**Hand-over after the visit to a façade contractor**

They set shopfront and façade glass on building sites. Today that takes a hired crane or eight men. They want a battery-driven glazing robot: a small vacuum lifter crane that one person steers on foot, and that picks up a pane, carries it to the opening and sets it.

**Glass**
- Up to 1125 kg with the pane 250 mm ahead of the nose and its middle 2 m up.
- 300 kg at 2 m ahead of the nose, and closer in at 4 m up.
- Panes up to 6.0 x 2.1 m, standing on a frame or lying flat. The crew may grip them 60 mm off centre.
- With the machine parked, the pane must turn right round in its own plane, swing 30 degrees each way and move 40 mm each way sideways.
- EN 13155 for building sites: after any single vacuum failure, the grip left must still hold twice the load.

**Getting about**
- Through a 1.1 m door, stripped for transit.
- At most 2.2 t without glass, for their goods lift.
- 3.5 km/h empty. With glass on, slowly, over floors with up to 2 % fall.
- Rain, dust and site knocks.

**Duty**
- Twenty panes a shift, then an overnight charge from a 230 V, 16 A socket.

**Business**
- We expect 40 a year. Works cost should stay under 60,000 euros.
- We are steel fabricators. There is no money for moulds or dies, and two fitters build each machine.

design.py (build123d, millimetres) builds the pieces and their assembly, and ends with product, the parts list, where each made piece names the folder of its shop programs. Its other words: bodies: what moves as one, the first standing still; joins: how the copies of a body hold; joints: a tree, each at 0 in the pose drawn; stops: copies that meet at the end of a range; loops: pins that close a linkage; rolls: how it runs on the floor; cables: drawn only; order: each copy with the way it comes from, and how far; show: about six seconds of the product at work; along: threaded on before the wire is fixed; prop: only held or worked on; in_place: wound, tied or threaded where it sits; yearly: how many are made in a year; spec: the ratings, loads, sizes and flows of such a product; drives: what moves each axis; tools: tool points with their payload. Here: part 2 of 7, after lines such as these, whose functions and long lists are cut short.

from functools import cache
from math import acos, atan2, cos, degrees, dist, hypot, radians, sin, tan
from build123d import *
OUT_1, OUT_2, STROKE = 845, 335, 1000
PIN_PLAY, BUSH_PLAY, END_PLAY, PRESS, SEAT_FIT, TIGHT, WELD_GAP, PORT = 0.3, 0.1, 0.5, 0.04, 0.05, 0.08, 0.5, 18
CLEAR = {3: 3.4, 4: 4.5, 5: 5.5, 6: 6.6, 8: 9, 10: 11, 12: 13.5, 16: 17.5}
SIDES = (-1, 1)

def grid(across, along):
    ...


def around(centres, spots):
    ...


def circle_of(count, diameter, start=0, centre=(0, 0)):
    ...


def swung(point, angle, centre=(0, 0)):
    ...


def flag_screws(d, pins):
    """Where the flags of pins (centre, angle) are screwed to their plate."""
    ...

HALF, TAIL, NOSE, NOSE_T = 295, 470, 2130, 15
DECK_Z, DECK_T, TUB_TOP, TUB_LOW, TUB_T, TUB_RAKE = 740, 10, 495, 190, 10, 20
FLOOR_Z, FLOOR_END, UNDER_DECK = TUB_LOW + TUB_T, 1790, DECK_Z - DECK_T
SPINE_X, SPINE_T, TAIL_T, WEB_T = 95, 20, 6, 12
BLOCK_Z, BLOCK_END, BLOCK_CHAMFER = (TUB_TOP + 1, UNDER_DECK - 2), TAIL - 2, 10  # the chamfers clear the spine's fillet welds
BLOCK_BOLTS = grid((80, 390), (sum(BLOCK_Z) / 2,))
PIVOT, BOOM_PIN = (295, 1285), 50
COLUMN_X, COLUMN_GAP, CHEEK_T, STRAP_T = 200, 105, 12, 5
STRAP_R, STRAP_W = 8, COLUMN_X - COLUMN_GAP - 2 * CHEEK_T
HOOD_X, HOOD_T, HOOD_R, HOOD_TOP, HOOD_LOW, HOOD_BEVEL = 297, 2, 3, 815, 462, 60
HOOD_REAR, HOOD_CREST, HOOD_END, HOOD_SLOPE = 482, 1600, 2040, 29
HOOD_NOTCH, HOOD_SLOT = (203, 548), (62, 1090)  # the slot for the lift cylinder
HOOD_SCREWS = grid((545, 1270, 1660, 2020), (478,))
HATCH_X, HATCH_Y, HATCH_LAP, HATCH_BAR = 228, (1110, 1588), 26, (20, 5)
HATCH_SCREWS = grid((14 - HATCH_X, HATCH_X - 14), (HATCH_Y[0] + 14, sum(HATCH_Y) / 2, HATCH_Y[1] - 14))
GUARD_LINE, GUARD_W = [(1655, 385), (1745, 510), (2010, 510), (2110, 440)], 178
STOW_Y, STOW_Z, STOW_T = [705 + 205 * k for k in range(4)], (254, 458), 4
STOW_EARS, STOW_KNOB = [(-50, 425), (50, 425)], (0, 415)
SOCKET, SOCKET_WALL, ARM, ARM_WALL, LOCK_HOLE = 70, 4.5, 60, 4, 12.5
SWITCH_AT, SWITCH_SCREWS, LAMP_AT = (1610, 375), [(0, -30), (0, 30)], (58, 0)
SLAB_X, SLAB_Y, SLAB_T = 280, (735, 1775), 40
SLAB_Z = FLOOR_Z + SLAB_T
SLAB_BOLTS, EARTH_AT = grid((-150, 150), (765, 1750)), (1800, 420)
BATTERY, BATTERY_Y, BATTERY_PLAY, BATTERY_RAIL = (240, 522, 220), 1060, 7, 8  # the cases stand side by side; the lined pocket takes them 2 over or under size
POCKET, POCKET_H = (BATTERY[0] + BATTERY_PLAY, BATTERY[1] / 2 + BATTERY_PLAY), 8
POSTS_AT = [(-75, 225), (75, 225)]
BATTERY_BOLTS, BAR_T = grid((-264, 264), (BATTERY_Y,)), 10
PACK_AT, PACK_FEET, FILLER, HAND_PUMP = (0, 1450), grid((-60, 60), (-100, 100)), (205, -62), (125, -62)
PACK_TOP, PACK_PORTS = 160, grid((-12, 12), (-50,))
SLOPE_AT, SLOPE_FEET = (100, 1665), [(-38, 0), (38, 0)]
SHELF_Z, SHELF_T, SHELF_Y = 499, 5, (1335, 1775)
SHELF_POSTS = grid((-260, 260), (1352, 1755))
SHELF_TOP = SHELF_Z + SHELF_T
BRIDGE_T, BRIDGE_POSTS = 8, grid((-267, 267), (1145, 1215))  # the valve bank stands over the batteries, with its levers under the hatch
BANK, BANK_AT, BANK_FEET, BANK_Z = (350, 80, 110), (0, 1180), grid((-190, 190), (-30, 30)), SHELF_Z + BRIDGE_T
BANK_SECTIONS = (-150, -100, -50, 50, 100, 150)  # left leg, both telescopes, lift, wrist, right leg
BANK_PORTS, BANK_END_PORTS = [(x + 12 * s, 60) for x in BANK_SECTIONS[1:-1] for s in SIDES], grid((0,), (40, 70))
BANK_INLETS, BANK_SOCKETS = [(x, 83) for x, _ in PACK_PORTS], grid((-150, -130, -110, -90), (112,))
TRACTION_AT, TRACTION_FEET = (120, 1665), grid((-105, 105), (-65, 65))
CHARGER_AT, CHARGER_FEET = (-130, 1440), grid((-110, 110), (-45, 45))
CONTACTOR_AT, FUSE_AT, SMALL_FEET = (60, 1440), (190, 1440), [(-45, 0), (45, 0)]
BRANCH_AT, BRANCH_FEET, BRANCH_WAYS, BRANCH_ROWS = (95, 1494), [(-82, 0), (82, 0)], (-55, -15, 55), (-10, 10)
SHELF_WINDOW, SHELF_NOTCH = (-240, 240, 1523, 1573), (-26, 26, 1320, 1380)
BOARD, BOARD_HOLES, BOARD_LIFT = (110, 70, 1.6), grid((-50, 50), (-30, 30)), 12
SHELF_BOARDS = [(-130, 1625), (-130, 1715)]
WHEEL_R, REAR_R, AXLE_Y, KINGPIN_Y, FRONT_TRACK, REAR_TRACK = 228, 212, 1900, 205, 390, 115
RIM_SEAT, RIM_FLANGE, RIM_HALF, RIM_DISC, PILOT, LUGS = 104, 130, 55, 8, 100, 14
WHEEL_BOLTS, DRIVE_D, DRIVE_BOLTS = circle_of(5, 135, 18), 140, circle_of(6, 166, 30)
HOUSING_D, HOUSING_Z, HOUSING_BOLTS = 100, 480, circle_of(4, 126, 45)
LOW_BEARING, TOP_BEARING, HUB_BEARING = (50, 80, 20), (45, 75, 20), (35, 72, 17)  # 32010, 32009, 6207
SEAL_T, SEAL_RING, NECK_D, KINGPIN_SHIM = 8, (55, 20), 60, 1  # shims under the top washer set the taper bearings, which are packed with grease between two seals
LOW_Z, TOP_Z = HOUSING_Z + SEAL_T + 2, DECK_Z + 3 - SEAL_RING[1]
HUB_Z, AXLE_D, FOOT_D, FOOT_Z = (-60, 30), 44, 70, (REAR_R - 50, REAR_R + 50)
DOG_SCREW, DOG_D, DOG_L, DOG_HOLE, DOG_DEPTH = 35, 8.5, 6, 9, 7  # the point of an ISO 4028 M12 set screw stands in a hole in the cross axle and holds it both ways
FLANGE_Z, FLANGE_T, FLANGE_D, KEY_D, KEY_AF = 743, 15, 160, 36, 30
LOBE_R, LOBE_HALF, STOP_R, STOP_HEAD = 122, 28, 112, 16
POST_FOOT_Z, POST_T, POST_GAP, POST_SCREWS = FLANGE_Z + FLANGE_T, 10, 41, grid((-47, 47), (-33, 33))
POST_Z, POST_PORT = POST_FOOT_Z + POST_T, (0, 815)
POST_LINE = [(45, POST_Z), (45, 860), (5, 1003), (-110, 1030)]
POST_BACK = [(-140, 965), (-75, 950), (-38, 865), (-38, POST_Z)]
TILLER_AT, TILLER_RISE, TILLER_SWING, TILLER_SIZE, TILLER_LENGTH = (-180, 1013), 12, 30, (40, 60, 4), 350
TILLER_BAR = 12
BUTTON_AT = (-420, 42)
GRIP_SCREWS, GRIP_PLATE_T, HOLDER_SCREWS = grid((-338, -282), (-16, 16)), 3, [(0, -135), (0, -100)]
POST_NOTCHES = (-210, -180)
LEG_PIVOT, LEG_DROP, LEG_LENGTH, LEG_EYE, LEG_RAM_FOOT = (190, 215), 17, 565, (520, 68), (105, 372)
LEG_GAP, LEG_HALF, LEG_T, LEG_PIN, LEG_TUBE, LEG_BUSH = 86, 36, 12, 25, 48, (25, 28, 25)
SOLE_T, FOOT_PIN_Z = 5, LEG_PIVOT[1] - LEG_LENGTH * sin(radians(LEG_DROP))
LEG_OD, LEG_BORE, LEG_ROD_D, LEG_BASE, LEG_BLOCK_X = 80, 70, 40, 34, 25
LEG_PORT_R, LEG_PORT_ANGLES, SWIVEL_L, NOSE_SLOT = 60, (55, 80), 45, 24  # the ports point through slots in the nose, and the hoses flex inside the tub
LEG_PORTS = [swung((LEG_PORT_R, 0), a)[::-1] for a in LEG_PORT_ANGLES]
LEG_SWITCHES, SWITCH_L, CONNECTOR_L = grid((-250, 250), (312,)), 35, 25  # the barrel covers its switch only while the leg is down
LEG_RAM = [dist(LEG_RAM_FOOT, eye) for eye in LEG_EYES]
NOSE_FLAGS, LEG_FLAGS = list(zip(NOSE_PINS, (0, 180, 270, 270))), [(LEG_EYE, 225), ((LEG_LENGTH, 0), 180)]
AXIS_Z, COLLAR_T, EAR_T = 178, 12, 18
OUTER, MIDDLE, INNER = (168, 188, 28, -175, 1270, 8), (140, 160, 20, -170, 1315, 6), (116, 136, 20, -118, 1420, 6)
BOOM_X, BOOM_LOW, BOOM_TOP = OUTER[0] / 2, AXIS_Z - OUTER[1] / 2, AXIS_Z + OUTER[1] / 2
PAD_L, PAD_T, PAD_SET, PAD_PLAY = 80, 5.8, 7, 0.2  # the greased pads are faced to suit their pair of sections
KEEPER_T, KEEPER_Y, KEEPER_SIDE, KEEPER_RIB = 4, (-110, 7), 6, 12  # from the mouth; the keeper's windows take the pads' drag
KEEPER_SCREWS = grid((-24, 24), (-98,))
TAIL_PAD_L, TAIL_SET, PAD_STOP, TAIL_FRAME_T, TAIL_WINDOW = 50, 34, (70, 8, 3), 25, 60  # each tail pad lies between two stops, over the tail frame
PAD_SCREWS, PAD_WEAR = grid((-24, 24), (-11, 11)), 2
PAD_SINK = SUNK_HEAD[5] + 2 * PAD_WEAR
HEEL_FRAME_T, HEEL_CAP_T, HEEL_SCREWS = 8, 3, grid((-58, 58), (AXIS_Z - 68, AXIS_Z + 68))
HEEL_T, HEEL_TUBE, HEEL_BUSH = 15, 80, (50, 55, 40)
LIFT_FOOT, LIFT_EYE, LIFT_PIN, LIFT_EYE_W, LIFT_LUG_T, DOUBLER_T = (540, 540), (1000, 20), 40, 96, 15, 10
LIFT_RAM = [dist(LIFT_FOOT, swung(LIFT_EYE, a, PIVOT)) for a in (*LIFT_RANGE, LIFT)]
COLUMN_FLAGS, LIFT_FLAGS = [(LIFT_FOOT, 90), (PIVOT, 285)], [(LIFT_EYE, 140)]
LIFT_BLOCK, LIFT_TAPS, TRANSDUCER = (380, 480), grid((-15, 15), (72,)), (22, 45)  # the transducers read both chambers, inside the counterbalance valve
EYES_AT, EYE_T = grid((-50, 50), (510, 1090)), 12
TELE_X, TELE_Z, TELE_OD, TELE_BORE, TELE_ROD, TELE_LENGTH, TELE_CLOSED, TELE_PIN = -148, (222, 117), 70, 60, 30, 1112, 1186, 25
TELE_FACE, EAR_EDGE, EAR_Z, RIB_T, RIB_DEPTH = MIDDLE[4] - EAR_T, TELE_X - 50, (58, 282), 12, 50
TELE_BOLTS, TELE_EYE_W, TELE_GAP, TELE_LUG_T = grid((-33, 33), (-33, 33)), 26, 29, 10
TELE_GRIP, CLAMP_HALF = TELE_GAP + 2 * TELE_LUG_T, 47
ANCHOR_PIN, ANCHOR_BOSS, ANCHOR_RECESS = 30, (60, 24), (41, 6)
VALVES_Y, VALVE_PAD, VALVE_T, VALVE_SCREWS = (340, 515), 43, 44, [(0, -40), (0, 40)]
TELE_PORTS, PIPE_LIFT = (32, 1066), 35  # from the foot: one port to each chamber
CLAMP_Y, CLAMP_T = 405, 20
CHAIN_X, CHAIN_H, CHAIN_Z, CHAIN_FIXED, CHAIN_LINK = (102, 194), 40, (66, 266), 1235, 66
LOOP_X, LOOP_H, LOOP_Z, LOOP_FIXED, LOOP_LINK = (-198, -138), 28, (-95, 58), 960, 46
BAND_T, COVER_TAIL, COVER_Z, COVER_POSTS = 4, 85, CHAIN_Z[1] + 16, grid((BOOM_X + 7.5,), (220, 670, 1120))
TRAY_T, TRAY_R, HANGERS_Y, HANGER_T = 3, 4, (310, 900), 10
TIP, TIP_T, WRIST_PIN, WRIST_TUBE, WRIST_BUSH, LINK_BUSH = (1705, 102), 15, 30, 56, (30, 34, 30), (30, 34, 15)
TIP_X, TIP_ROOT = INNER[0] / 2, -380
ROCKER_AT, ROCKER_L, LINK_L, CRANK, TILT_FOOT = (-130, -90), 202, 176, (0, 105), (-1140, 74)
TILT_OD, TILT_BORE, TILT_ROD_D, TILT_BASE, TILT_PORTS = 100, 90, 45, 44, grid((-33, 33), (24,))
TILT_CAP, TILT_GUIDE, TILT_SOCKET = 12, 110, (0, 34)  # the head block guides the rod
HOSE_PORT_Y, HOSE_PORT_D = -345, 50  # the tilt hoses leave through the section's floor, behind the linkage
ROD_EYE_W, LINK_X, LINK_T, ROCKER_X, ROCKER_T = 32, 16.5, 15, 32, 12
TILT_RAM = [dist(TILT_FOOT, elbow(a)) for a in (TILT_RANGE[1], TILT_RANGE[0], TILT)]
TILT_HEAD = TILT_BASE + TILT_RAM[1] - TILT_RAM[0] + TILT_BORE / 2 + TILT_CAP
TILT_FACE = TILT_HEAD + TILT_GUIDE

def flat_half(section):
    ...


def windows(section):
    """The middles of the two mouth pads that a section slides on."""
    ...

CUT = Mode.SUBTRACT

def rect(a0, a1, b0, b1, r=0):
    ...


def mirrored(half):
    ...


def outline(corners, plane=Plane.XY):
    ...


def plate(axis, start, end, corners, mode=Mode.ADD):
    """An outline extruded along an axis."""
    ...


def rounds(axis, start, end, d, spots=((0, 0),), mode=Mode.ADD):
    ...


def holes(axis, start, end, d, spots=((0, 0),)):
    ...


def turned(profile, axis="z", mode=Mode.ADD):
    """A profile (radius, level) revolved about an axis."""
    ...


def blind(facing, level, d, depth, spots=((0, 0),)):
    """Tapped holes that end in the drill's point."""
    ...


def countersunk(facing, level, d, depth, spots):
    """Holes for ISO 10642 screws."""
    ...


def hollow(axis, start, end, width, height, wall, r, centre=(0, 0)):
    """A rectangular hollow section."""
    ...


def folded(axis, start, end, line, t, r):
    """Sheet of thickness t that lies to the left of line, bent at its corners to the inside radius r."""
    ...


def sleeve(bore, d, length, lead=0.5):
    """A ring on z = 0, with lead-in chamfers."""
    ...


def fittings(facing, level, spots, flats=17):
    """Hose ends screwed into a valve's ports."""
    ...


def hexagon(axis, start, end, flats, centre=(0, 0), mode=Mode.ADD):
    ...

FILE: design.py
@cache
def make_corner_block():
    front, c = BLOCK_END, BLOCK_CHAMFER
    with BuildPart() as part:
        plate("x", 0, HALF - SPINE_X, rect(0, front, *BLOCK_Z, 3))
        for z, inward in zip(BLOCK_Z, (c, -c)):
            plate("y", 0, front, [(0, z), (c, z), (0, z + inward)], CUT)
        plate("z", *BLOCK_Z, [(0, front), (c, front), (0, front - c)], CUT)
        holes("x", 0, HALF - SPINE_X, 20, BLOCK_BOLTS)
    return part.part


@cache
def make_lashing_ring():
    with BuildPart() as part:
        plate("z", 0, 3, rect(-24, 24, -42, 22, 8))
        rounds("x", -20, 20, 20, [(-32, 10)])
        with Locations(Pos(0, -58, 14) * Rot(-8, 0, 0)):
            Torus(30, 6)
        holes("z", 0, 3, 17)
    return part.part


@cache
def make_floor_slab():
    with BuildPart() as part:
        plate("z", FLOOR_Z, SLAB_Z, rect(-SLAB_X + 3, SLAB_X - 3, *SLAB_Y, 10))
        holes("z", FLOOR_Z, SLAB_Z, CLEAR[10], SLAB_BOLTS)
        blind("+z", SLAB_Z, 10, 23, BATTERY_BOLTS + around([PACK_AT], PACK_FEET))
        blind("+z", SLAB_Z, 6, 14, around([SLOPE_AT], SLOPE_FEET))
    return part.part


HOOD_MITRE = tan(radians(HOOD_SLOPE / 2))


def bevel_cuts(top, high, low, beyond):
    """Cuts both bevels of the hood square to the sheet, from y = high at their upper edge to y = low at their lower edge."""
    run = HOOD_BEVEL * 2 ** 0.5
    for s in SIDES:
        plane = Plane((s * (HOOD_X - HOOD_BEVEL), 0, top), (s, 0, -1), (1, 0, s))
        extrude(outline([(2.1, high), (5, high), (run - 2.1, low), (run + 3, low), (run + 3, beyond), (2.1, beyond)], plane), HOOD_T + 2, both=True, mode=CUT)


@cache
def make_hood_shell():
    crease, crest = HOOD_TOP - HOOD_BEVEL, HOOD_CREST - (HOOD_T + 1) * HOOD_MITRE
    shoulder = (HOOD_CREST - (HOOD_BEVEL + HOOD_T) * HOOD_MITRE, crease - 2.1)
    with BuildPart() as part:
        folded("y", HOOD_REAR, crest, mirrored([(HOOD_X, HOOD_LOW), (HOOD_X, crease), (HOOD_X - HOOD_BEVEL, HOOD_TOP)]), HOOD_T, HOOD_R)
        bevel_cuts(HOOD_TOP, crest, shoulder[0], HOOD_END)
        plate("x", -HOOD_X, HOOD_X, rect(shoulder[0], HOOD_END, HOOD_LOW, crease), CUT)
        for s in SIDES:
            plate("x", s * HOOD_X, s * (HOOD_X - HOOD_T), [(shoulder[0], HOOD_LOW), (HOOD_END, HOOD_LOW), (HOOD_END, shoulder[1] - (HOOD_END - shoulder[0]) * tan(radians(HOOD_SLOPE))), shoulder])
        plate("z", HOOD_TOP - HOOD_T, HOOD_TOP, mirrored([(HOOD_NOTCH[0], HOOD_REAR), (*HOOD_NOTCH, 3), (HOOD_SLOT[0], HOOD_NOTCH[1], 10), (*HOOD_SLOT, 30)]), CUT)
        plate("z", HOOD_TOP - HOOD_T, HOOD_TOP, rect(HATCH_LAP - HATCH_X, HATCH_X - HATCH_LAP, HATCH_Y[0] + HATCH_LAP, HATCH_Y[1] - HATCH_LAP, 20), CUT)
        holes("z", HOOD_TOP - HOOD_T, HOOD_TOP, CLEAR[5], HATCH_SCREWS)
        holes("x", -HOOD_X, HOOD_X, CLEAR[6] + 0.4, HOOD_SCREWS)
    return part.part


@cache
def make_hood_hatch():
    """It lies over the fuses, the oil filler, the hand pump and the valve bank's levers."""
    with BuildPart() as part:
        plate("z", HOOD_TOP, HOOD_TOP + HOOD_T, rect(-HATCH_X, HATCH_X, *HATCH_Y, 8))
        holes("z", HOOD_TOP, HOOD_TOP + HOOD_T, CLEAR[5], HATCH_SCREWS)
    return part.part


@cache
def make_hatch_bar():
    """Two of them stiffen the hatch's opening and take its screws"""
    (width, t), under = HATCH_BAR, HOOD_TOP - HOOD_T
    with BuildPart() as part:
        plate("z", under - t, under, rect(-width / 2, width / 2, *HATCH_Y, 3))
        holes("z", under - t, under, 5, [(0, y) for _, y in HATCH_SCREWS[::2]])
    return part.part


@cache
def make_hood_nose():
    """Its top butts on the shell's; bends and bevels stand back by a weld gap."""
    butt = (HOOD_T * sin(radians(HOOD_SLOPE)) - (HOOD_T + 1) * HOOD_MITRE) / cos(radians(HOOD_SLOPE))
    start, end = HOOD_T * HOOD_MITRE + WELD_GAP, (HOOD_END - HOOD_CREST) / cos(radians(HOOD_SLOPE))
    low_end = end + (HOOD_BEVEL - 2) * tan(radians(HOOD_SLOPE))
    with BuildPart() as part:
        folded("y", start, low_end, mirrored([(HOOD_X - 0.2, 0.2 - HOOD_BEVEL), (HOOD_X - HOOD_BEVEL, 0)]), HOOD_T, HOOD_R)
        plate("z", -HOOD_T, 0, rect(HOOD_BEVEL - HOOD_X + 5, HOOD_X - HOOD_BEVEL - 5, butt, start))
        bevel_cuts(0, start + 0.5, (HOOD_BEVEL + HOOD_T) * HOOD_MITRE + WELD_GAP, -10)
        bevel_cuts(0, end, low_end, low_end + 10)
        plate("z", -6, 0, rect(HOOD_BEVEL - HOOD_X - 2, HOOD_X - HOOD_BEVEL + 2, end, low_end + 10), CUT)
    return part.part


@cache
def make_hood_front():
    top = HOOD_TOP - (HOOD_END - HOOD_CREST) * tan(radians(HOOD_SLOPE))
    with BuildPart() as part:
        plate("y", HOOD_END, HOOD_END + HOOD_T, mirrored([(HOOD_X, TUB_TOP), (HOOD_X, top - HOOD_BEVEL / cos(radians(HOOD_SLOPE))), (HOOD_X - HOOD_BEVEL, top)]))
    return part.part


@cache
def make_hood_sill():
    with BuildPart() as part:
        plate("z", TUB_TOP, TUB_TOP + HOOD_T, mirrored([(HALF, HOOD_END + HOOD_T), (HALF, NOSE, 5)]))
    return part.part


@cache
def make_hood_end():
    """It shuts the hood above the deck, and its leg stiffens the side's rear edge"""
    inside, under, run = HOOD_X - HOOD_T, HOOD_TOP - HOOD_T, HOOD_BEVEL - 1.1
    leg = [(inside - 20, DECK_Z, 10), (inside - 20, TUB_TOP + 5), (inside, TUB_TOP + 5)]
    with BuildPart() as part:
        plate("y", -HOOD_T / 2, HOOD_T / 2, [(HOOD_NOTCH[0], DECK_Z), *leg, (inside, under - run, 2 * HOOD_R), (inside - run, under, 2 * HOOD_R), (HOOD_NOTCH[0], under)])
    return part.part


@cache
def make_mudguard():
    with BuildPart() as part:
        folded("x", 0, GUARD_W, GUARD_LINE[::-1], HOOD_T, HOOD_R)
    return part.part


@cache
def make_stow_plate():
    with BuildPart() as part:
        folded("y", -62, 62, [(0, STOW_Z[1]), (0, STOW_Z[0]), (STOW_T + SOCKET, STOW_Z[0])], STOW_T, 6)
        for s in SIDES:
            plate("x", 0, STOW_T + SOCKET, [(s * 26, STOW_Z[0]), (s * 26, 395), (s * 62, 405), (s * 62, STOW_Z[0])], CUT)
        holes("x", 0, STOW_T, CLEAR[8], STOW_EARS)
    return part.part


@cache
def make_stow_tube():
    with BuildPart() as part:
        hollow("z", STOW_Z[0] + STOW_T + 6, STOW_Z[1], SOCKET, SOCKET, SOCKET_WALL, 6, (STOW_T + SOCKET / 2, 0))
        holes("x", SOCKET / 2, STOW_T + SOCKET, 8, [STOW_KNOB])
    return part.part


@cache
def make_stow_knob():
    with BuildPart() as part:
        turned([(0, -8), (4, -8), (4, 0), (7, 0), (7, 10), (16, 12), (16, 22, 3), (0, 22)])
        holes("z", 10, 22, 8, circle_of(7, 35))
    return part.part


@cache
def make_spirit_level():
    with BuildPart() as part:
        turned([(0, 0), (22, 0), (22, 5), (16, 5), (16, 16, 3), (0, 16)])
    return part.part


@cache
def flank_fitting(knob):
    with BuildPart() as part:
        plate("z", 0, 6, rect(-40, LAMP_AT[0] + 18 if knob else 40, -24, 24, 12))
        rounds("z", -45, 0, 35)
        rounds("z", 6, 26, 38)
        if knob:
            plate("z", 26, 46, rect(-6, 6, -30, 30, 5))
        holes("z", 0, 6, CLEAR[6], [(b, a) for a, b in SWITCH_SCREWS])
    return part.part


@cache
def make_power_lamp():
    with BuildPart() as part:
        turned([(0, 0), (14, 0), (14, 6), (11, 6), (11, 16, 4), (0, 16)])
    return part.part


# ---- Under the hood
def foot_plate(width, depth, t, d, spots):
    plate("z", 0, t, rect(-width / 2, width / 2, -depth / 2, depth / 2, 4))
    holes("z", 0, t, CLEAR[d], spots)


@cache
def make_battery():
    with BuildPart() as part:
        plate("z", 0, BATTERY[2], rect(-BATTERY[0] / 2, BATTERY[0] / 2, -BATTERY[1] / 2, BATTERY[1] / 2, 10))
        rounds("z", BATTERY[2], BATTERY[2] + 16, 20, POSTS_AT)
    return part.part


@cache
def make_battery_frame():
    (x, half), y, rail = POCKET, BATTERY_Y, BATTERY_RAIL
    with BuildPart() as part:
        plate("z", SLAB_Z, SLAB_Z + POCKET_H, rect(-x - rail, x + rail, y - half - rail, y + half + rail, 10))
        plate("z", SLAB_Z, SLAB_Z + POCKET_H, rect(-x, x, y - half, y + half, 5), CUT)
    return part.part


@cache
def make_battery_packing():
    """Sponge strip 10 thick, drawn as the cases squeeze it"""
    (x, half), y, t = POCKET, BATTERY_Y, BATTERY_PLAY + 0.5
    with BuildPart() as part:
        plate("z", SLAB_Z, SLAB_Z + POCKET_H, rect(-x, x, y - half, y + half, 5))
        plate("z", SLAB_Z, SLAB_Z + POCKET_H, rect(t - x, x - t, y - half + t, y + half - t, 10), CUT)
    return part.part


@cache
def make_battery_bar():
    with BuildPart() as part:
        plate("z", 0, BAR_T, rect(-277, 277, BATTERY_Y - 25, BATTERY_Y + 25, 5))
        holes("z", 0, BAR_T, CLEAR[10], BATTERY_BOLTS)
    return part.part


@cache
def make_power_pack():
    with BuildPart() as part:
        foot_plate(150, 224, 6, 10, PACK_FEET)
        plate("z", 6, PACK_TOP, rect(-40, 40, -70, 70, 5))
        fittings("+z", PACK_TOP, PACK_PORTS, 19)
        rounds("x", -225, -40, 125, [(0, 92)])
        plate("x", 40, 250, rect(-86, 86, 8, 214, 15))
        rounds("z", 190, SHELF_TOP + 14 - SLAB_Z, 40, [FILLER])
        rounds("z", 190, SHELF_TOP + 24 - SLAB_Z, 30, [HAND_PUMP])
        rounds("z", 150, 170, 14, [(-190, -15), (-190, 15)])
    return part.part


@cache
def make_valve_bank():
    x, y, top = BANK[0] / 2, BANK[1] / 2, BANK[2]
    with BuildPart() as part:
        foot_plate(BANK[0] + 56, BANK[1] + 10, 8, 8, BANK_FEET)
        plate("z", 8, top, rect(-x, x, -y, y, 3))
        rounds("y", y, y + 45, 38, grid(BANK_SECTIONS, (35, 80)))
        plate("y", y - 20, y + 22, rect(BANK_SECTIONS[0] - 15, BANK_SECTIONS[-1] + 15, top - 6, top + 12, 3))  # the coils' wiring duct
        for d, low, high in ((22, 0, 16), (10, 16, 80), (26, 80, 110)):  # hand levers
            rounds("z", top + low, top + high, d, grid(BANK_SECTIONS, (-10,)))
        fittings("-y", -y, BANK_PORTS)
        fittings("+y", y, BANK_INLETS, 19)
        fittings("-x", -x, BANK_END_PORTS)
        fittings("+x", x, BANK_END_PORTS)
    return part.part


@cache
def make_valve_bridge():
    with BuildPart() as part:
        plate("z", SHELF_Z, BANK_Z, rect(-280, 280, BANK_AT[1] - 50, BANK_AT[1] + 50, 10))
        holes("z", SHELF_Z, BANK_Z, CLEAR[8], BRIDGE_POSTS)
        holes("z", SHELF_Z, BANK_Z, 8, around([BANK_AT], BANK_FEET))
    return part.part


@cache
def make_slope_sensor():
    with BuildPart() as part:
        foot_plate(92, 50, 4, 6, SLOPE_FEET)
        plate("z", 4, 30, rect(-28, 28, -25, 25, 4))
    return part.part


@cache
def make_shelf_post():
    with BuildPart() as part:
        rounds("z", SLAB_Z, SHELF_Z, 20)
        blind("+z", SHELF_Z, 8, 16)
    return part.part


@cache
def make_shelf():
    with BuildPart() as part:
        plate("z", SHELF_Z, SHELF_TOP, rect(-277, 277, *SHELF_Y, 10))
        plate("z", SHELF_Z, SHELF_TOP, rect(*SHELF_WINDOW, 20), CUT)
        plate("z", SHELF_Z, SHELF_TOP, rect(*SHELF_NOTCH, 10), CUT)
        holes("z", SHELF_Z, SHELF_TOP, 46, around([PACK_AT], [FILLER, HAND_PUMP]))
        holes("z", SHELF_Z, SHELF_TOP, CLEAR[8], SHELF_POSTS)
        holes("z", SHELF_Z, SHELF_TOP, 5, around([TRACTION_AT], TRACTION_FEET) + around([CHARGER_AT], CHARGER_FEET) + around([CONTACTOR_AT, FUSE_AT], SMALL_FEET) + around([BRANCH_AT], BRANCH_FEET))
        holes("z", SHELF_Z, SHELF_TOP, 3, around(SHELF_BOARDS, BOARD_HOLES))
    return part.part


@cache
def make_traction_controller():
    with BuildPart() as part:
        foot_plate(230, 150, 6, 5, TRACTION_FEET)
        plate("z", 6, 60, rect(-95, 95, -72, 72, 8))
        rounds("z", 60, 72, 16, grid((-70, -25, 25, 70), (-45,)) + grid((-50, 50), (45,)))
    return part.part


@cache
def make_charger():
    with BuildPart() as part:
        foot_plate(240, 120, 6, 5, CHARGER_FEET)
        plate("z", 6, 60, rect(-100, 100, -58, 58, 5))
        for k in range(9):
            plate("z", 60, 72, rect(-100 + 5, 100 - 5, -50 + 12 * k, -46 + 12 * k))
    return part.part


@cache
def switchgear(height):
    with BuildPart() as part:
        foot_plate(106, 50, 6, 5, SMALL_FEET)
        plate("z", 6, height, rect(-35, 35, -24, 24, 6))
        rounds("z", height, height + 14, 14, [(-20, 0), (20, 0)])
    return part.part


@cache
def make_branch_fuses():
    with BuildPart() as part:
        foot_plate(180, 44, 6, 5, BRANCH_FEET)
        plate("z", 6, 30, rect(-72, 72, -21, 21, 5))
        rounds("z", 30, 44, 10, grid(BRANCH_WAYS, BRANCH_ROWS))
    return part.part


@cache
def make_output_board():
    with BuildPart() as part:
        plate("z", 0, BOARD[2], rect(-BOARD[0] / 2, BOARD[0] / 2, -BOARD[1] / 2, BOARD[1] / 2))
        holes("z", 0, BOARD[2], 3.2, BOARD_HOLES)
    return part.part


# ---- Wheels and steering
@cache
def tyre(r, width):
    half = [(RIM_SEAT, RIM_HALF), (RIM_FLANGE, RIM_HALF), (RIM_FLANGE + 6, 69, 6), (r - 48, width / 2, 60), (r, width / 2 - 10, 18)]
    groove = [(-6, 90), (6, 90), (6, 42), (24, 18), (24, -4), (-24, -4), (-24, 4), (15, 4), (15, 15), (-6, 38)]
    with BuildPart() as part:
        turned(half + [(c[0], -c[1], *c[2:]) for c in reversed(half)])
        with BuildPart(mode=Mode.PRIVATE) as tool:
            plate("x", r - 14, r + 5, groove)
        with Locations(*[Rot(0, 0, 180 / LUGS * k) * Rot(180 * (k % 2), 0, 0) * Pos(0, 0, 10) for k in range(2 * LUGS)]):
            add(tool.part, mode=CUT)
    return part.part


@cache
def make_rim():
    lip = [(RIM_SEAT, RIM_HALF), (RIM_FLANGE, RIM_HALF), (RIM_FLANGE, RIM_HALF + 12, 5), (RIM_FLANGE - 12, RIM_HALF + 12, 4), (RIM_FLANGE - 16, RIM_HALF + 5, 4), (RIM_SEAT - 5, RIM_HALF + 5, 8)]
    with BuildPart() as part:
        turned([*lip, (RIM_SEAT - 8, RIM_DISC, 10), (PILOT / 2 + 0.2, RIM_DISC), (PILOT / 2 + 0.2, 0), (RIM_SEAT - 5, 0), *[(c[0], -c[1], *c[2:]) for c in reversed(lip)]])
        holes("z", 0, RIM_DISC, CLEAR[12], WHEEL_BOLTS)
        for at in circle_of(5, 160, 54):  # the split rim's own bolts
            hexagon("z", RIM_DISC, RIM_DISC + 6, 13, at)
    return part.part


@cache
def make_wheel_drive():
    r = DRIVE_D / 2
    with BuildPart() as part:
        turned([(0, -255), (55, -255), (55, -205), (r, -205), (r, 0), (95, 0), (95, 14), (60, 14), (60, 76), (30, 76), (30, 110), (0, 110)])
        holes("z", 0, 14, 10, DRIVE_BOLTS)
    return part.part


@cache
def make_drive_hub():
    with BuildPart() as part:
        turned([(30.05, -18.9), (58, -18.9), (58, -15), (80, -15), (80, 0), (PILOT / 2, 0), (PILOT / 2, 30, 3), (0, 30), (0, 15.1), (30.05, 15.1)])
        rounds("z", 30, 35, 10, circle_of(10, 78) + [(0, 0)])
        holes("z", -15, 0, 12, WHEEL_BOLTS)
    return part.part

@cache
def make_rear_hub():
    (low, high), seat, deep = HUB_Z, (HUB_BEARING[1] - SEAT_FIT / 2) / 2, HUB_BEARING[2]
    with BuildPart() as part:
        turned([(seat + 1, low), (46, low), (47, low + 1), (47, -15), (79, -15), (80, -14), (80, -1), (79, 0), (PILOT / 2, 0), (PILOT / 2, high - 1), (PILOT / 2 - 1, high),
                (seat + 1, high), (seat, high - 1), (seat, high - deep), (32, high - deep), (32, low + deep), (seat, low + deep), (seat, low + 1)])
        holes("z", -15, 0, 12, WHEEL_BOLTS)
    return part.part


@cache
def make_cross_axle():
    shoulder, end, seat, r = REAR_TRACK + HUB_Z[0], REAR_TRACK + HUB_Z[1] - END_PLAY, (HUB_BEARING[0] - PRESS / 2) / 2, (AXLE_D - 0.04) / 2
    half = [(0, end), (seat - 1, end), (seat, end - 1), (seat, shoulder), (r - 0.5, shoulder), (r, shoulder - 0.5)]
    with BuildPart() as part:
        turned(half + [(a, -b) for a, b in reversed(half)])
        blind("+z", end, 12, 24)
        blind("-z", -end, 12, 24)
        floor = AXLE_D / 2 - DOG_DEPTH
        turned([(0, AXLE_D), (DOG_HOLE / 2, AXLE_D), (DOG_HOLE / 2, floor), (0, floor - 0.3 * DOG_HOLE)], "x", CUT)
    return part.part


@cache
def make_hub_spacer():
    """The axle's bolt clamps both inner rings against it"""
    with BuildPart() as part:
        sleeve(HUB_BEARING[0] + 0.5, AXLE_D, HUB_Z[1] - HUB_Z[0] - 2 * HUB_BEARING[2])
    return part.part


@cache
def make_kingpin():
    top, neck, low, high, step = POST_FOOT_Z - KINGPIN_SHIM, NECK_D / 2, (LOW_BEARING[0] + PRESS) / 2, (TOP_BEARING[0] - PRESS / 2) / 2, LOW_Z + LOW_BEARING[2] + 2
    with BuildPart() as part:
        turned([(0, FOOT_Z[0]), (FOOT_D / 2 - 2, FOOT_Z[0]), (FOOT_D / 2, FOOT_Z[0] + 2), (FOOT_D / 2, FOOT_Z[1]), (neck, FOOT_Z[1] + 15), (neck, LOW_Z - 1), (neck - 1, LOW_Z), (low, LOW_Z), (low, step), (high, step + 6),
                (high, FLANGE_Z - 1.5), (high - 1, FLANGE_Z - 0.5), (KEY_D / 2, FLANGE_Z - 0.5), (KEY_D / 2, top - 1), (KEY_D / 2 - 1, top), (0, top)])
        for s in SIDES:
            plate("z", FLANGE_Z - 0.5, top, rect(s * KEY_AF / 2, s * KEY_D, -KEY_D, KEY_D), CUT)
        holes("x", -FOOT_D, FOOT_D, AXLE_D, [(0, REAR_R)])
        holes("z", FOOT_Z[0], REAR_R, 12)
        blind("+z", top, 16, 34)
    return part.part


@cache
def make_kingpin_housing():
    low, high, r = (LOW_BEARING[1] - SEAT_FIT) / 2, (TOP_BEARING[1] - SEAT_FIT) / 2, HOUSING_D / 2
    seats = LOW_Z + LOW_BEARING[2], TOP_Z - TOP_BEARING[2]
    with BuildPart() as part:
        turned([(low + 1, HOUSING_Z), (73, HOUSING_Z), (74, HOUSING_Z + 1), (74, TUB_TOP), (r, TUB_TOP), (r, DECK_Z - 1), (r - 1, DECK_Z), (high + 1, DECK_Z), (high, DECK_Z - 1), (high, seats[1]),
                (34, seats[1]), (34, seats[0]), (low, seats[0]), (low, HOUSING_Z + 1)])
        holes("z", HOUSING_Z, TUB_TOP, CLEAR[10], HOUSING_BOLTS)
    return part.part


@cache
def make_steering_flange():
    with BuildPart() as part:
        rounds("z", FLANGE_Z, POST_FOOT_Z, FLANGE_D)
        plate("z", FLANGE_Z, POST_FOOT_Z, [(0, 0), (*swung((0, -LOBE_R), -LOBE_HALF), 4), (0, -LOBE_R - 4, 60), (*swung((0, -LOBE_R), LOBE_HALF), 4)])
        with BuildPart(mode=CUT):
            rounds("z", FLANGE_Z, POST_FOOT_Z, KEY_D + PIN_PLAY)
            plate("z", FLANGE_Z, POST_FOOT_Z, rect(-KEY_AF / 2 - 0.1, KEY_AF / 2 + 0.1, -KEY_D, KEY_D), Mode.INTERSECT)
        holes("z", FLANGE_Z, POST_FOOT_Z, 8, POST_SCREWS)
    return part.part


@cache
def make_post_foot():
    with BuildPart() as part:
        rounds("z", POST_FOOT_Z, POST_Z, 142)
        holes("z", POST_FOOT_Z, POST_Z, 58)
        holes("z", POST_FOOT_Z, POST_Z, CLEAR[8], POST_SCREWS)
    return part.part


@cache
def make_post_cheek():
    with BuildPart() as part:
        plate("x", 0, POST_T, [POST_LINE[0], *[(*c, 10) for c in POST_LINE[1:]], (-215, 1052, 15), (-252, 995, 15), (-225, 938, 15), (-160, 938, 10), *[(*c, 10) for c in POST_BACK[:3]], POST_BACK[3]])
        for y in POST_NOTCHES:
            plate("x", 0, POST_T, rect(y - 6, y + 6, 920, 954, 3), CUT)
        holes("x", 0, POST_T, 12.3, [TILLER_AT])
    return part.part


@cache
def make_post_strap():
    with BuildPart() as part:
        folded("x", -POST_GAP / 2, POST_GAP / 2, POST_LINE, 4, 6)
        holes("y", 35, 50, 16, [POST_PORT])
    return part.part


@cache
def make_post_block():
    with BuildPart() as part:
        plate("y", POST_BACK[3][0] - 6, POST_BACK[3][0], rect(-POST_GAP / 2 - POST_T, POST_GAP / 2 + POST_T, POST_Z, 855, 2))
    return part.part


@cache
def make_tiller_stop():
    with BuildPart() as part:
        rounds("x", -POST_GAP / 2, POST_GAP / 2, TILLER_BAR)
    return part.part


@cache
def make_tiller_arm():
    with BuildPart() as part:
        hollow("y", -TILLER_LENGTH, 50, *TILLER_SIZE, 6)
        holes("x", -20, 20, 12.2)
        holes("x", -20, 20, CLEAR[6], GRIP_SCREWS)
        holes("z", 20, 30, 4, HOLDER_SCREWS)
    return part.part


@cache
def make_grip_plate():
    (y0, z0), (y1, z1) = GRIP_SCREWS[0], GRIP_SCREWS[-1]
    with BuildPart() as part:
        plate("x", 0, GRIP_PLATE_T, rect(y0 - 9, y1 + 9, z0 - 8, z1 + 8, 4))
        holes("x", 0, GRIP_PLATE_T, CLEAR[6], GRIP_SCREWS)
    return part.part


@cache
def make_remote_holder():
    top = TILLER_SIZE[1] / 2
    with BuildPart() as part:
        folded("x", -30, 30, [(-255, top + 62), (-155, top), (-80, top), (-80, top + 30)], 3, 4)
        holes("z", top, top + 3, CLEAR[4], HOLDER_SCREWS)
    return part.part


@cache
def make_tiller_head():
    y = -TILLER_LENGTH
    with BuildPart() as part:
        for back, half, high in ((0, 26, 33), (60, 52, 38), (150, 66, 41), (205, 56, 38)):
            add(outline(rect(-half, half, -high, high, 16), Plane.XZ.offset(back - y)))
        loft()
        rounds("z", -BUTTON_AT[1], BUTTON_AT[1], 36, [(0, BUTTON_AT[0])])
        plate("y", y, y + 80, rect(-15.7, 15.7, -25.7, 25.7, 3))
        holes("x", -16, 16, 6, GRIP_SCREWS)
        holes("y", y + 20, y + 80, 10, [(0, 16)])
    return part.part


@cache
def make_tiller_grip():
    y = -TILLER_LENGTH
    with BuildPart() as part:
        plate("z", -18, 18, [(20, y - 22), (195, y - 75, 50), (195, y - 196, 50), (20, y - 196)])
        plate("z", -18, 18, [(20, y - 58), (160, y - 100, 20), (160, y - 161, 20), (20, y - 161)], CUT)
        fillet([e for e in part.faces().filter_by(Axis.Z).edges() if e.center().X > 21], 13)
        rounds("x", 20, 100, 52, [(y - 178, 0)])
        add(make_tiller_head(), mode=CUT)
    return part.part


@cache
def make_belly_switch():
    y = -TILLER_LENGTH - 205
    with BuildPart() as part:
        plate("x", -48, 48, [(y, -36), (y - 42, -36, 18), (y - 42, 36, 18), (y, 36)])
        for x in (-24, 0, 24):
            plate("x", x - 2, x + 2, rect(y - 43, y - 39, -24, 24), CUT)
    return part.part


@cache
def make_stop_button():
    with BuildPart() as part:
        turned([(0, 0), (16, 0), (16, 10), (10, 10), (10, 16), (20, 16), (20, 28, 6), (0, 28)])
    return part.part


# ---- Cylinders: a barrel runs along z from its foot, a rod back from its eye
def barrel(od, bore, rod, start, foot, stroke, gland):
    top = foot + stroke + bore / 2
    turned([(0, start), (od / 2, start, 4), (od / 2, top + gland, 3), (rod / 2 + 0.05, top + gland), (rod / 2 + 0.05, top), (bore / 2, top), (bore / 2, foot), (0, foot)])


def ram(bore, rod, length, eye, width, pin_d):
    with BuildPart() as part:
        turned([(0, -length), (bore / 2 - 0.05, -length), (bore / 2 - 0.05, bore / 2 - length), (rod / 2, bore / 2 - length), (rod / 2, -eye / 2 - 18), (min(rod, width) / 2 - 2, -eye / 2 - 14), (min(rod, width) / 2 - 2, 0), (0, 0)])
        rounds("x", -width / 2, width / 2, eye)
        holes("x", -width / 2, width / 2, pin_d + BUSH_PLAY / 2)
    return part.part


@cache
def make_lift_barrel():
    with BuildPart() as part:
        barrel(95, 80, 50, 30, 46, LIFT_RAM[1] - LIFT_RAM[0], 38)
        rounds("x", 0.5 - COLUMN_GAP, COLUMN_GAP - 0.5, 72)
        plate("x", -30, 30, rect(44, 90, *LIFT_BLOCK, 4))
        fittings("-z", LIFT_BLOCK[0], LIFT_TAPS, 19)
        rounds("z", LIFT_BLOCK[1], LIFT_BLOCK[1] + TRANSDUCER[1], TRANSDUCER[0], LIFT_TAPS)
        rounds("z", 60, LIFT_RAM[1] - LIFT_RAM[0] + 95, 10, [(0, 51)])
        holes("x", -COLUMN_GAP, COLUMN_GAP, BOOM_PIN + BUSH_PLAY / 2)
    return part.part


@cache
def make_lift_rod():
    return ram(80, 50, LIFT_RAM[0] - 46, 68, LIFT_EYE_W + 1, LIFT_PIN)


@cache
def telescope_barrel(face, inward, pad_at):
    with BuildPart() as part:
        barrel(TELE_OD, TELE_BORE, TELE_ROD, 0, 30, STROKE, TELE_LENGTH - STROKE - 30 - TELE_BORE / 2)
        plate("z", face, face + inward, rect(-45, 45, -45, 45, 8))
        plate("z", pad_at - 55, pad_at + 55, [(-20, -26), (-20, -VALVE_PAD), (20, -VALVE_PAD), (20, -26), (0, -33)])
        for z in TELE_PORTS:
            rounds("y", -VALVE_PAD, 3 - TELE_OD / 2, 22, [(0, z)])
            hexagon("y", -VALVE_PAD - 10, -VALVE_PAD, 17, (0, z))
        holes("z", TELE_LENGTH - 30, TELE_LENGTH, TELE_ROD + 0.1)
        holes("z", face, face + inward, 10, TELE_BOLTS)
        holes("y", -VALVE_PAD, 12 - VALVE_PAD, 8, around([(0, pad_at)], VALVE_SCREWS))
    return part.part


@cache
def make_telescope_rod():
    return ram(TELE_BORE, TELE_ROD, TELE_CLOSED - 30, 50, TELE_EYE_W, TELE_PIN)


@cache
def make_holding_valve():
    with BuildPart() as part:
        plate("z", 0, VALVE_T, rect(-28, 28, -55, 55, 3))
        fittings("-x", -28, [(y, VALVE_T / 2) for y in (-20, 20)])
        fittings("+x", 28, [(y, VALVE_T / 2) for y in (-20, 20)], 24)
        fittings("+y", 55, [(0, PIPE_LIFT)], 14)
        fittings("-y", -55, [(0, PIPE_LIFT)], 14)
        holes("z", 0, VALVE_T, CLEAR[8], VALVE_SCREWS)
    return part.part


@cache
def make_tilt_barrel():
    """The holding valves are cartridges in its head block, and a pipe in the boom's corner feeds the foot end"""
    eye = TIP_X - ANCHOR_BOSS[1] - END_PLAY
    with BuildPart() as part:
        barrel(TILT_OD, TILT_BORE, TILT_ROD_D, 32, TILT_BASE, TILT_RAM[1] - TILT_RAM[0], TILT_CAP)
        plate("z", TILT_HEAD, TILT_FACE, rect(-46, 46, -42, 42, 10))
        rounds("z", TILT_BASE, TILT_HEAD, 8, [(39, 36)])
        fittings("+z", TILT_FACE, TILT_PORTS, 14)
        fittings("+z", TILT_FACE, [(x, -y) for x, y in TILT_PORTS], 22)
        fittings("+z", TILT_FACE, [TILT_SOCKET], 12)
        rounds("x", -eye, eye, 60)
        plate("x", -eye, eye, rect(-25, 25, 0, 32))
        holes("z", TILT_HEAD, TILT_FACE, TILT_ROD_D + 0.1)
        holes("x", -eye, eye, ANCHOR_PIN + BUSH_PLAY / 2)
    return part.part


@cache
def make_tilt_rod():
    return ram(TILT_BORE, TILT_ROD_D, TILT_RAM[0] - TILT_BASE, 56, ROD_EYE_W, WRIST_PIN)


@cache
def make_leg_barrel():
    """Its valve block is ported on both sides, so that one cylinder serves left and right."""
    stroke = LEG_RAM[1] - LEG_RAM[0]
    gland = LEG_BASE + stroke + LEG_BORE / 2 + 8
    with BuildPart() as part:
        barrel(LEG_OD, LEG_BORE, LEG_ROD_D, 20, LEG_BASE, stroke, 28)
        rounds("x", 0.5 - LEG_GAP / 2, LEG_GAP / 2 - 0.5, 46)
        plate("x", -LEG_BLOCK_X, LEG_BLOCK_X, rect(36, 74, -4, 100, 4))
        fittings("+y", 74, grid((0,), (50, 80)), 22)
        rounds("z", 100, gland, 10, [(0, 62)])
        rounds("y", 37, 70, 17, [(0, gland)])
        holes("x", -LEG_GAP, LEG_GAP, LEG_PIN + BUSH_PLAY / 2)
        for s in SIDES:
            holes("x", s * LEG_BLOCK_X, s * (LEG_BLOCK_X - 14), 14, LEG_PORTS)
    return part.part


@cache
def make_leg_rod():
    return ram(LEG_BORE, LEG_ROD_D, LEG_RAM[0] - LEG_BASE, 46, 2 * (LEG_HALF - LEG_T) - 1, LEG_PIN)


@cache
def make_hose_swivel():
    with BuildPart() as part:
        hexagon("z", 0, 12, 19)
        turned([(0, -11), (7, -11), (7, 12), (8.5, 12), (8.5, SWIVEL_L), (0, SWIVEL_L)])
    return part.part


@cache
def make_port_plug():
    with BuildPart() as part:
        turned([(0, -11), (7, -11), (7, 0), (9.5, 0), (9.5, 3), (0, 3)])
        hexagon("z", -4, 3, 6, mode=CUT)
    return part.part


@cache
def make_leg_switch():
    with BuildPart() as part:
        rounds("z", -NOSE_T, SWITCH_L, 12)
        hexagon("z", 0, 4, 17)
    return part.part


# ---- Stabilisers
@cache
def make_leg_plate():
    x, z = LEG_EYE
    with BuildPart() as part:
        plate("y", 0, LEG_T, [(-38, -38, 34), (LEG_LENGTH + 30, -30, 28), (LEG_LENGTH + 30, 22, 20), (x + 22, z + 30, 20), (x - 26, z + 30, 20), (x - 60, 38, 30), (-38, 38, 34)])
        holes("y", 0, LEG_T, LEG_TUBE + PIN_PLAY)
        holes("y", 0, LEG_T, LEG_PIN + PIN_PLAY, [LEG_EYE, (LEG_LENGTH, 0)])
        holes("y", 0, LEG_T, 6, flag_screws(LEG_PIN, LEG_FLAGS))
    return part.part


@cache
def make_leg_web():
    with BuildPart() as part:
        plate("z", 10, 20, rect(120, 400, LEG_T - LEG_HALF, LEG_HALF - LEG_T))
    return part.part


@cache
def make_leg_tube():
    with BuildPart() as part:
        sleeve(LEG_BUSH[1], LEG_TUBE, LEG_GAP - 1)
    return part.part


@cache
def make_foot_sole():
    with BuildPart() as part:
        folded("y", -45, 45, mirrored([(-82, 17), (-52, 0)]), SOLE_T, STRAP_R)
    return part.part


@cache
def make_foot_lug():
    with BuildPart() as part:
        plate("y", -5, 5, mirrored([(36, SOLE_T), (22, FOOT_PIN_Z + 24, 20)]))
        holes("y", -5, 5, LEG_PIN + PIN_PLAY, [(0, FOOT_PIN_Z)])
    return part.part


# ---- Boom
def boom_half(section, keepers, tail_pads):
    """The right half of a section, about the boom's axis."""
    width, height, r, tail, mouth, wall = section
    folded("y", tail, mouth, [(0, -height / 2), (width / 2, -height / 2), (width / 2, height / 2), (0, height / 2)], wall, r - wall)
    if keepers:
        spots = around([(0, mouth)], KEEPER_SCREWS)
        countersunk("+z", height / 2, 8, wall, spots[1:])
        countersunk("-z", -height / 2, 8, wall, spots[1:])
        countersunk("+x", width / 2, 8, wall, [(y, z) for z, y in spots])
    if tail_pads:
        spots = around([(0, tail + TAIL_SET)], PAD_SCREWS)
        holes("z", -height, height, 5, [(x, y) for x, y in spots if x > 0])
        holes("x", 0, width, 5, [(y, z) for z, y in spots])


@cache
def make_outer_tube():
    with BuildPart() as part:
        boom_half(OUTER, True, False)
    return part.part


@cache
def make_middle_tube():
    with BuildPart() as part:
        boom_half(MIDDLE, True, True)
    return part.part


@cache
def make_inner_tube_right():
    with BuildPart() as part:
        boom_half(INNER, False, True)
        holes("x", 0, TIP_X, ANCHOR_BOSS[0] + PIN_PLAY, [(TIP[0] + TILT_FOOT[0], TIP[1] + TILT_FOOT[1] - AXIS_Z)])
        holes("z", -INNER[1], 0, HOSE_PORT_D, [(0, TIP[0] + HOSE_PORT_Y)])
    return part.part


@cache
def make_inner_tube():
    """The left half, drawn turned over."""
    with BuildPart() as part:
        add(mirror(make_inner_tube_right(), Plane.XY, mode=Mode.PRIVATE))
    return part.part


def tail_frame(section):
    """Fitted into the tail and welded all round, it carries the pads' load into the side walls"""
    y = section[3] + TAIL_SET
    with BuildPart() as part:
        plate("y", y - TAIL_FRAME_T / 2, y + TAIL_FRAME_T / 2, section_outline(section, -section[5]))
        holes("y", y - TAIL_FRAME_T / 2, y + TAIL_FRAME_T / 2, TAIL_WINDOW, [(0, AXIS_Z)])
    return part.part


@cache
def make_middle_tail_frame():
    return tail_frame(MIDDLE)


@cache
def make_inner_tail_frame():
    return tail_frame(INNER)


@cache
def make_anchor_boss():
    """Welded flush into the inner section's wall; the pin's head and washer lie in its recess."""
    r, bore, (recess, deep), length = ANCHOR_BOSS[0] / 2, (ANCHOR_PIN + PIN_PLAY) / 2, ANCHOR_RECESS, ANCHOR_BOSS[1]
    with BuildPart() as part:
        turned([(bore + 1, -length), (r - 1, -length), (r, 1 - length), (r, -1), (r - 1, 0), (recess / 2 + 0.5, 0), (recess / 2, -0.5), (recess / 2, -deep), (bore, -deep), (bore, 1 - length)])
    return part.part


def section_outline(section, grow):
    width, height, r = section[:3]
    return rect(-width / 2 - grow, width / 2 + grow, AXIS_Z - height / 2 - grow, AXIS_Z + height / 2 + grow, r + grow)


@cache
def make_outer_collar():
    with BuildPart() as part:
        plate("y", OUTER[4] - COLLAR_T, OUTER[4], section_outline(OUTER, 12))
        plate("y", OUTER[4] - COLLAR_T, OUTER[4], section_outline(OUTER, 0.2), CUT)
    return part.part


@cache
def make_middle_collar():
    with BuildPart() as part:
        plate("y", TELE_FACE, MIDDLE[4], rect(EAR_EDGE, BOOM_X + 4, *EAR_Z, 3))
        plate("y", TELE_FACE, MIDDLE[4], section_outline(MIDDLE, 0.2), CUT)
        plate("y", TELE_FACE, MIDDLE[4], rect(TELE_X - 80, TELE_X + 17, TELE_Z[1] - 17, TELE_Z[1] + 17, 16), CUT)
        holes("y", TELE_FACE, MIDDLE[4], CLEAR[10], around([(TELE_X, z) for z in TELE_Z], TELE_BOLTS))
    return part.part


@cache
def make_collar_rib():
    """Two of them carry the telescope cylinders' offset into the section's top and bottom."""
    root = MIDDLE[4]
    with BuildPart() as part:
        plate("z", 0, RIB_T, [(EAR_EDGE + 4, root), (BOOM_X, root), (BOOM_X, root + 12, 5), (-30, root + RIB_DEPTH, 40), (-105, root + RIB_DEPTH, 40), (EAR_EDGE + 4, root + 15, 5)])
    return part.part


@cache
def make_heel_frame():
    back = OUTER[3] - HEEL_FRAME_T
    with BuildPart() as part:
        plate("y", back, OUTER[3], section_outline(OUTER, -2))
        plate("y", back, OUTER[3], rect(-62, 62, AXIS_Z - 72, AXIS_Z + 72, 55), CUT)
        holes("y", back, OUTER[3], 6, HEEL_SCREWS)
    return part.part


@cache
def make_heel_cap():
    face = OUTER[3] - HEEL_FRAME_T
    with BuildPart() as part:
        plate("y", face - HEEL_CAP_T, face, section_outline(OUTER, -3))
        holes("y", face - HEEL_CAP_T, face, CLEAR[6], HEEL_SCREWS)
    return part.part


@cache
def make_heel_cheek():
    with BuildPart() as part:
        plate("x", 0, HEEL_T, [(-120, 238, 10), (-120, 95, 20), (-48, -62, 55), (45, -62, 55), (280, 95, 20), (280, 125, 10), (60, 185, 20), (20, 238, 10)])
        holes("x", 0, HEEL_T, HEEL_TUBE + PIN_PLAY)
    return part.part


@cache
def make_heel_tube():
    with BuildPart() as part:
        sleeve(HEEL_BUSH[1], HEEL_TUBE, 2 * COLUMN_GAP - 1, 1)
    return part.part


@cache
def make_doubler():
    with BuildPart() as part:
        plate("z", BOOM_LOW - DOUBLER_T, BOOM_LOW, rect(-66, 66, LIFT_EYE[0] - 180, LIFT_EYE[0] + 145, 20))
    return part.part


@cache
def make_lift_lug():
    (y, z), root = LIFT_EYE, BOOM_LOW - DOUBLER_T
    with BuildPart() as part:
        plate("x", 0, LIFT_LUG_T, [(y - 140, root), (y - 30, z - 44, 35), (y + 36, z - 44, 35), (y + 120, root)])
        holes("x", 0, LIFT_LUG_T, LIFT_PIN + PIN_PLAY, [LIFT_EYE])
        holes("x", 0, LIFT_LUG_T, 6, flag_screws(LIFT_PIN, LIFT_FLAGS))
    return part.part


@cache
def make_lifting_eye():
    with BuildPart() as part:
        plate("x", -EYE_T / 2, EYE_T / 2, mirrored([(40, 0), (28, 64, 30)]))
        holes("x", -EYE_T / 2, EYE_T / 2, 38, [(0, 32)])
    return part.part


def rod_lug(root):
    with BuildPart() as part:
        plate("z", 0, TELE_LUG_T, [(root, -44), (root, 44), (TELE_X - 30, 26, 25), (TELE_X - 30, -26, 25)])
        holes("z", 0, TELE_LUG_T, TELE_PIN + PIN_PLAY, [(TELE_X, 0)])
    return part.part


@cache
def make_boom_lug():
    return rod_lug(-BOOM_X)


@cache
def make_tip_lug():
    return rod_lug(-TIP_X - TIP_T)


def window_outline(section, grow=0):
    x, y = (flat_half(section) - KEEPER_RIB / 2) / 2 + grow, PAD_L / 2 + grow
    return rect(-x, x, -y, y, 3 + grow)


def keeper(section):
    """It frames the two pads that a section slides on, and is screwed into the next larger one's mouth."""
    half = flat_half(section) + KEEPER_SIDE
    with BuildPart() as part:
        plate("z", 0, KEEPER_T, rect(-half, half, *KEEPER_Y, 4))
        for x, y in windows(section):
            plate("z", 0, KEEPER_T, [(x + a, y + b, r) for a, b, r in window_outline(section, PAD_PLAY)], CUT)
        holes("z", 0, KEEPER_T, 8, KEEPER_SCREWS)
    return part.part


def mouth_pad(section):
    with BuildPart() as part:
        plate("z", 0, PAD_T, window_outline(section))
    return part.part


def tail_pad(section):
    half = flat_half(section)
    with BuildPart() as part:
        plate("z", 0, PAD_T, rect(-half, half, -TAIL_PAD_L / 2, TAIL_PAD_L / 2, 3))
        with Locations(*[(*at, PAD_T) for at in PAD_SCREWS]):
            CounterSinkHole(CLEAR[5] / 2, PAD_SINK / 2, counter_sink_angle=90)
    return part.part


@cache
def make_outer_keeper():
    return keeper(MIDDLE)


@cache
def make_middle_keeper():
    return keeper(INNER)


@cache
def make_outer_mouth_pad():
    return mouth_pad(MIDDLE)


@cache
def make_middle_mouth_pad():
    return mouth_pad(INNER)


@cache
def make_middle_tail_pad():
    return tail_pad(MIDDLE)


@cache
def make_inner_tail_pad():
    return tail_pad(INNER)


@cache
def make_pad_stop():
    length, width, t = PAD_STOP
    with BuildPart() as part:
        plate("z", 0, t, rect(-length / 2, length / 2, -width / 2, width / 2, 1))
    return part.part


def clamp_half(side, corners, d):
    with BuildPart() as part:
        plate("y", CLAMP_Y, CLAMP_Y + CLAMP_T, [(TELE_X + side * x, z, r) for x, z, r in corners])
        holes("y", CLAMP_Y, CLAMP_Y + CLAMP_T, TELE_OD, [(TELE_X, z) for z in TELE_Z])
        holes("x", TELE_X - 60, TELE_X + 60, d, [(CLAMP_Y + CLAMP_T / 2, sum(TELE_Z) / 2)])
        if side < 0:
            blind("-z", LOOP_Z[1], 6, 12, [(sum(LOOP_X) / 2, CLAMP_Y + CLAMP_T / 2)])
    return part.part


@cache
def make_barrel_clamp():
    return clamp_half(-1, [(1, LOOP_Z[1], 0), (CLAMP_HALF, LOOP_Z[1], 3), (CLAMP_HALF, TELE_Z[0] + 50, 25), (1, TELE_Z[0] + 50, 0)], CLEAR[10])


@cache
def make_barrel_saddle():
    return clamp_half(1, [(1, TELE_Z[1] - 50, 0), (CLAMP_HALF, TELE_Z[1] - 50, 25), (CLAMP_HALF, TELE_Z[0] + 50, 25), (1, TELE_Z[0] + 50, 0)], 10)


@cache
def make_chain_cover():
    edge = CHAIN_X[1] + 14
    with BuildPart() as part:
        folded("y", COVER_TAIL, 1250, [(edge, COVER_Z - 26), (edge, COVER_Z), (BOOM_X - 12, COVER_Z)], TRAY_T, TRAY_R)
        holes("z", COVER_Z - TRAY_T, COVER_Z, CLEAR[6], COVER_POSTS)
    return part.part


@cache
def make_cover_post():
    with BuildPart() as part:
        plate("x", -7.5, 7.5, rect(-20, 20, 200, COVER_Z - TRAY_T))
        blind("+z", COVER_Z - TRAY_T, 6, 16)
    return part.part


@cache
def make_chain_tray():
    floor, edge = CHAIN_Z[0] - TRAY_T, CHAIN_X[1] + 14
    with BuildPart() as part:
        folded("y", 300, 1250, [(BOOM_X, 135), (BOOM_X, floor), (edge, floor), (edge, floor + 26)], TRAY_T, TRAY_R)
        holes("z", floor, CHAIN_Z[0], CLEAR[6], [(sum(CHAIN_X) / 2, CHAIN_FIXED - 15)])
    return part.part


@cache
def make_loop_tray():
    floor, (left, right) = LOOP_Z[0] - TRAY_T, LOOP_X
    with BuildPart() as part:
        folded("y", HANGERS_Y[0] - 10, HANGERS_Y[1] + 140, [(left - 10, floor + 24), (left - 10, floor), (right + 10, floor), (right + 10, floor + 24)], TRAY_T, TRAY_R)
        holes("z", floor, LOOP_Z[0], CLEAR[6], [(sum(LOOP_X) / 2, LOOP_FIXED - 15)])
    return part.part


@cache
def make_tray_hanger():
    floor, x = LOOP_Z[0] - TRAY_T, -BOOM_X
    with BuildPart() as part:
        plate("y", 0, HANGER_T, [(x, 150), (x - 15, 150, 5), (x - 15, 50, 20), (x - 32, 10, 20), (x - 32, floor, 5), (LOOP_X[0] - 10, floor), (LOOP_X[0] - 10, floor - 22, 5), (x, floor - 22, 20)])
    return part.part


def chain_links(x, height, places):
    with Locations(*[place * Pos(sum(x) / 2, 0, -depth) for place in places for depth in (2.5, height - 2.5)]):
        Box(x[1] - x[0] - 2, height / 2, 4)
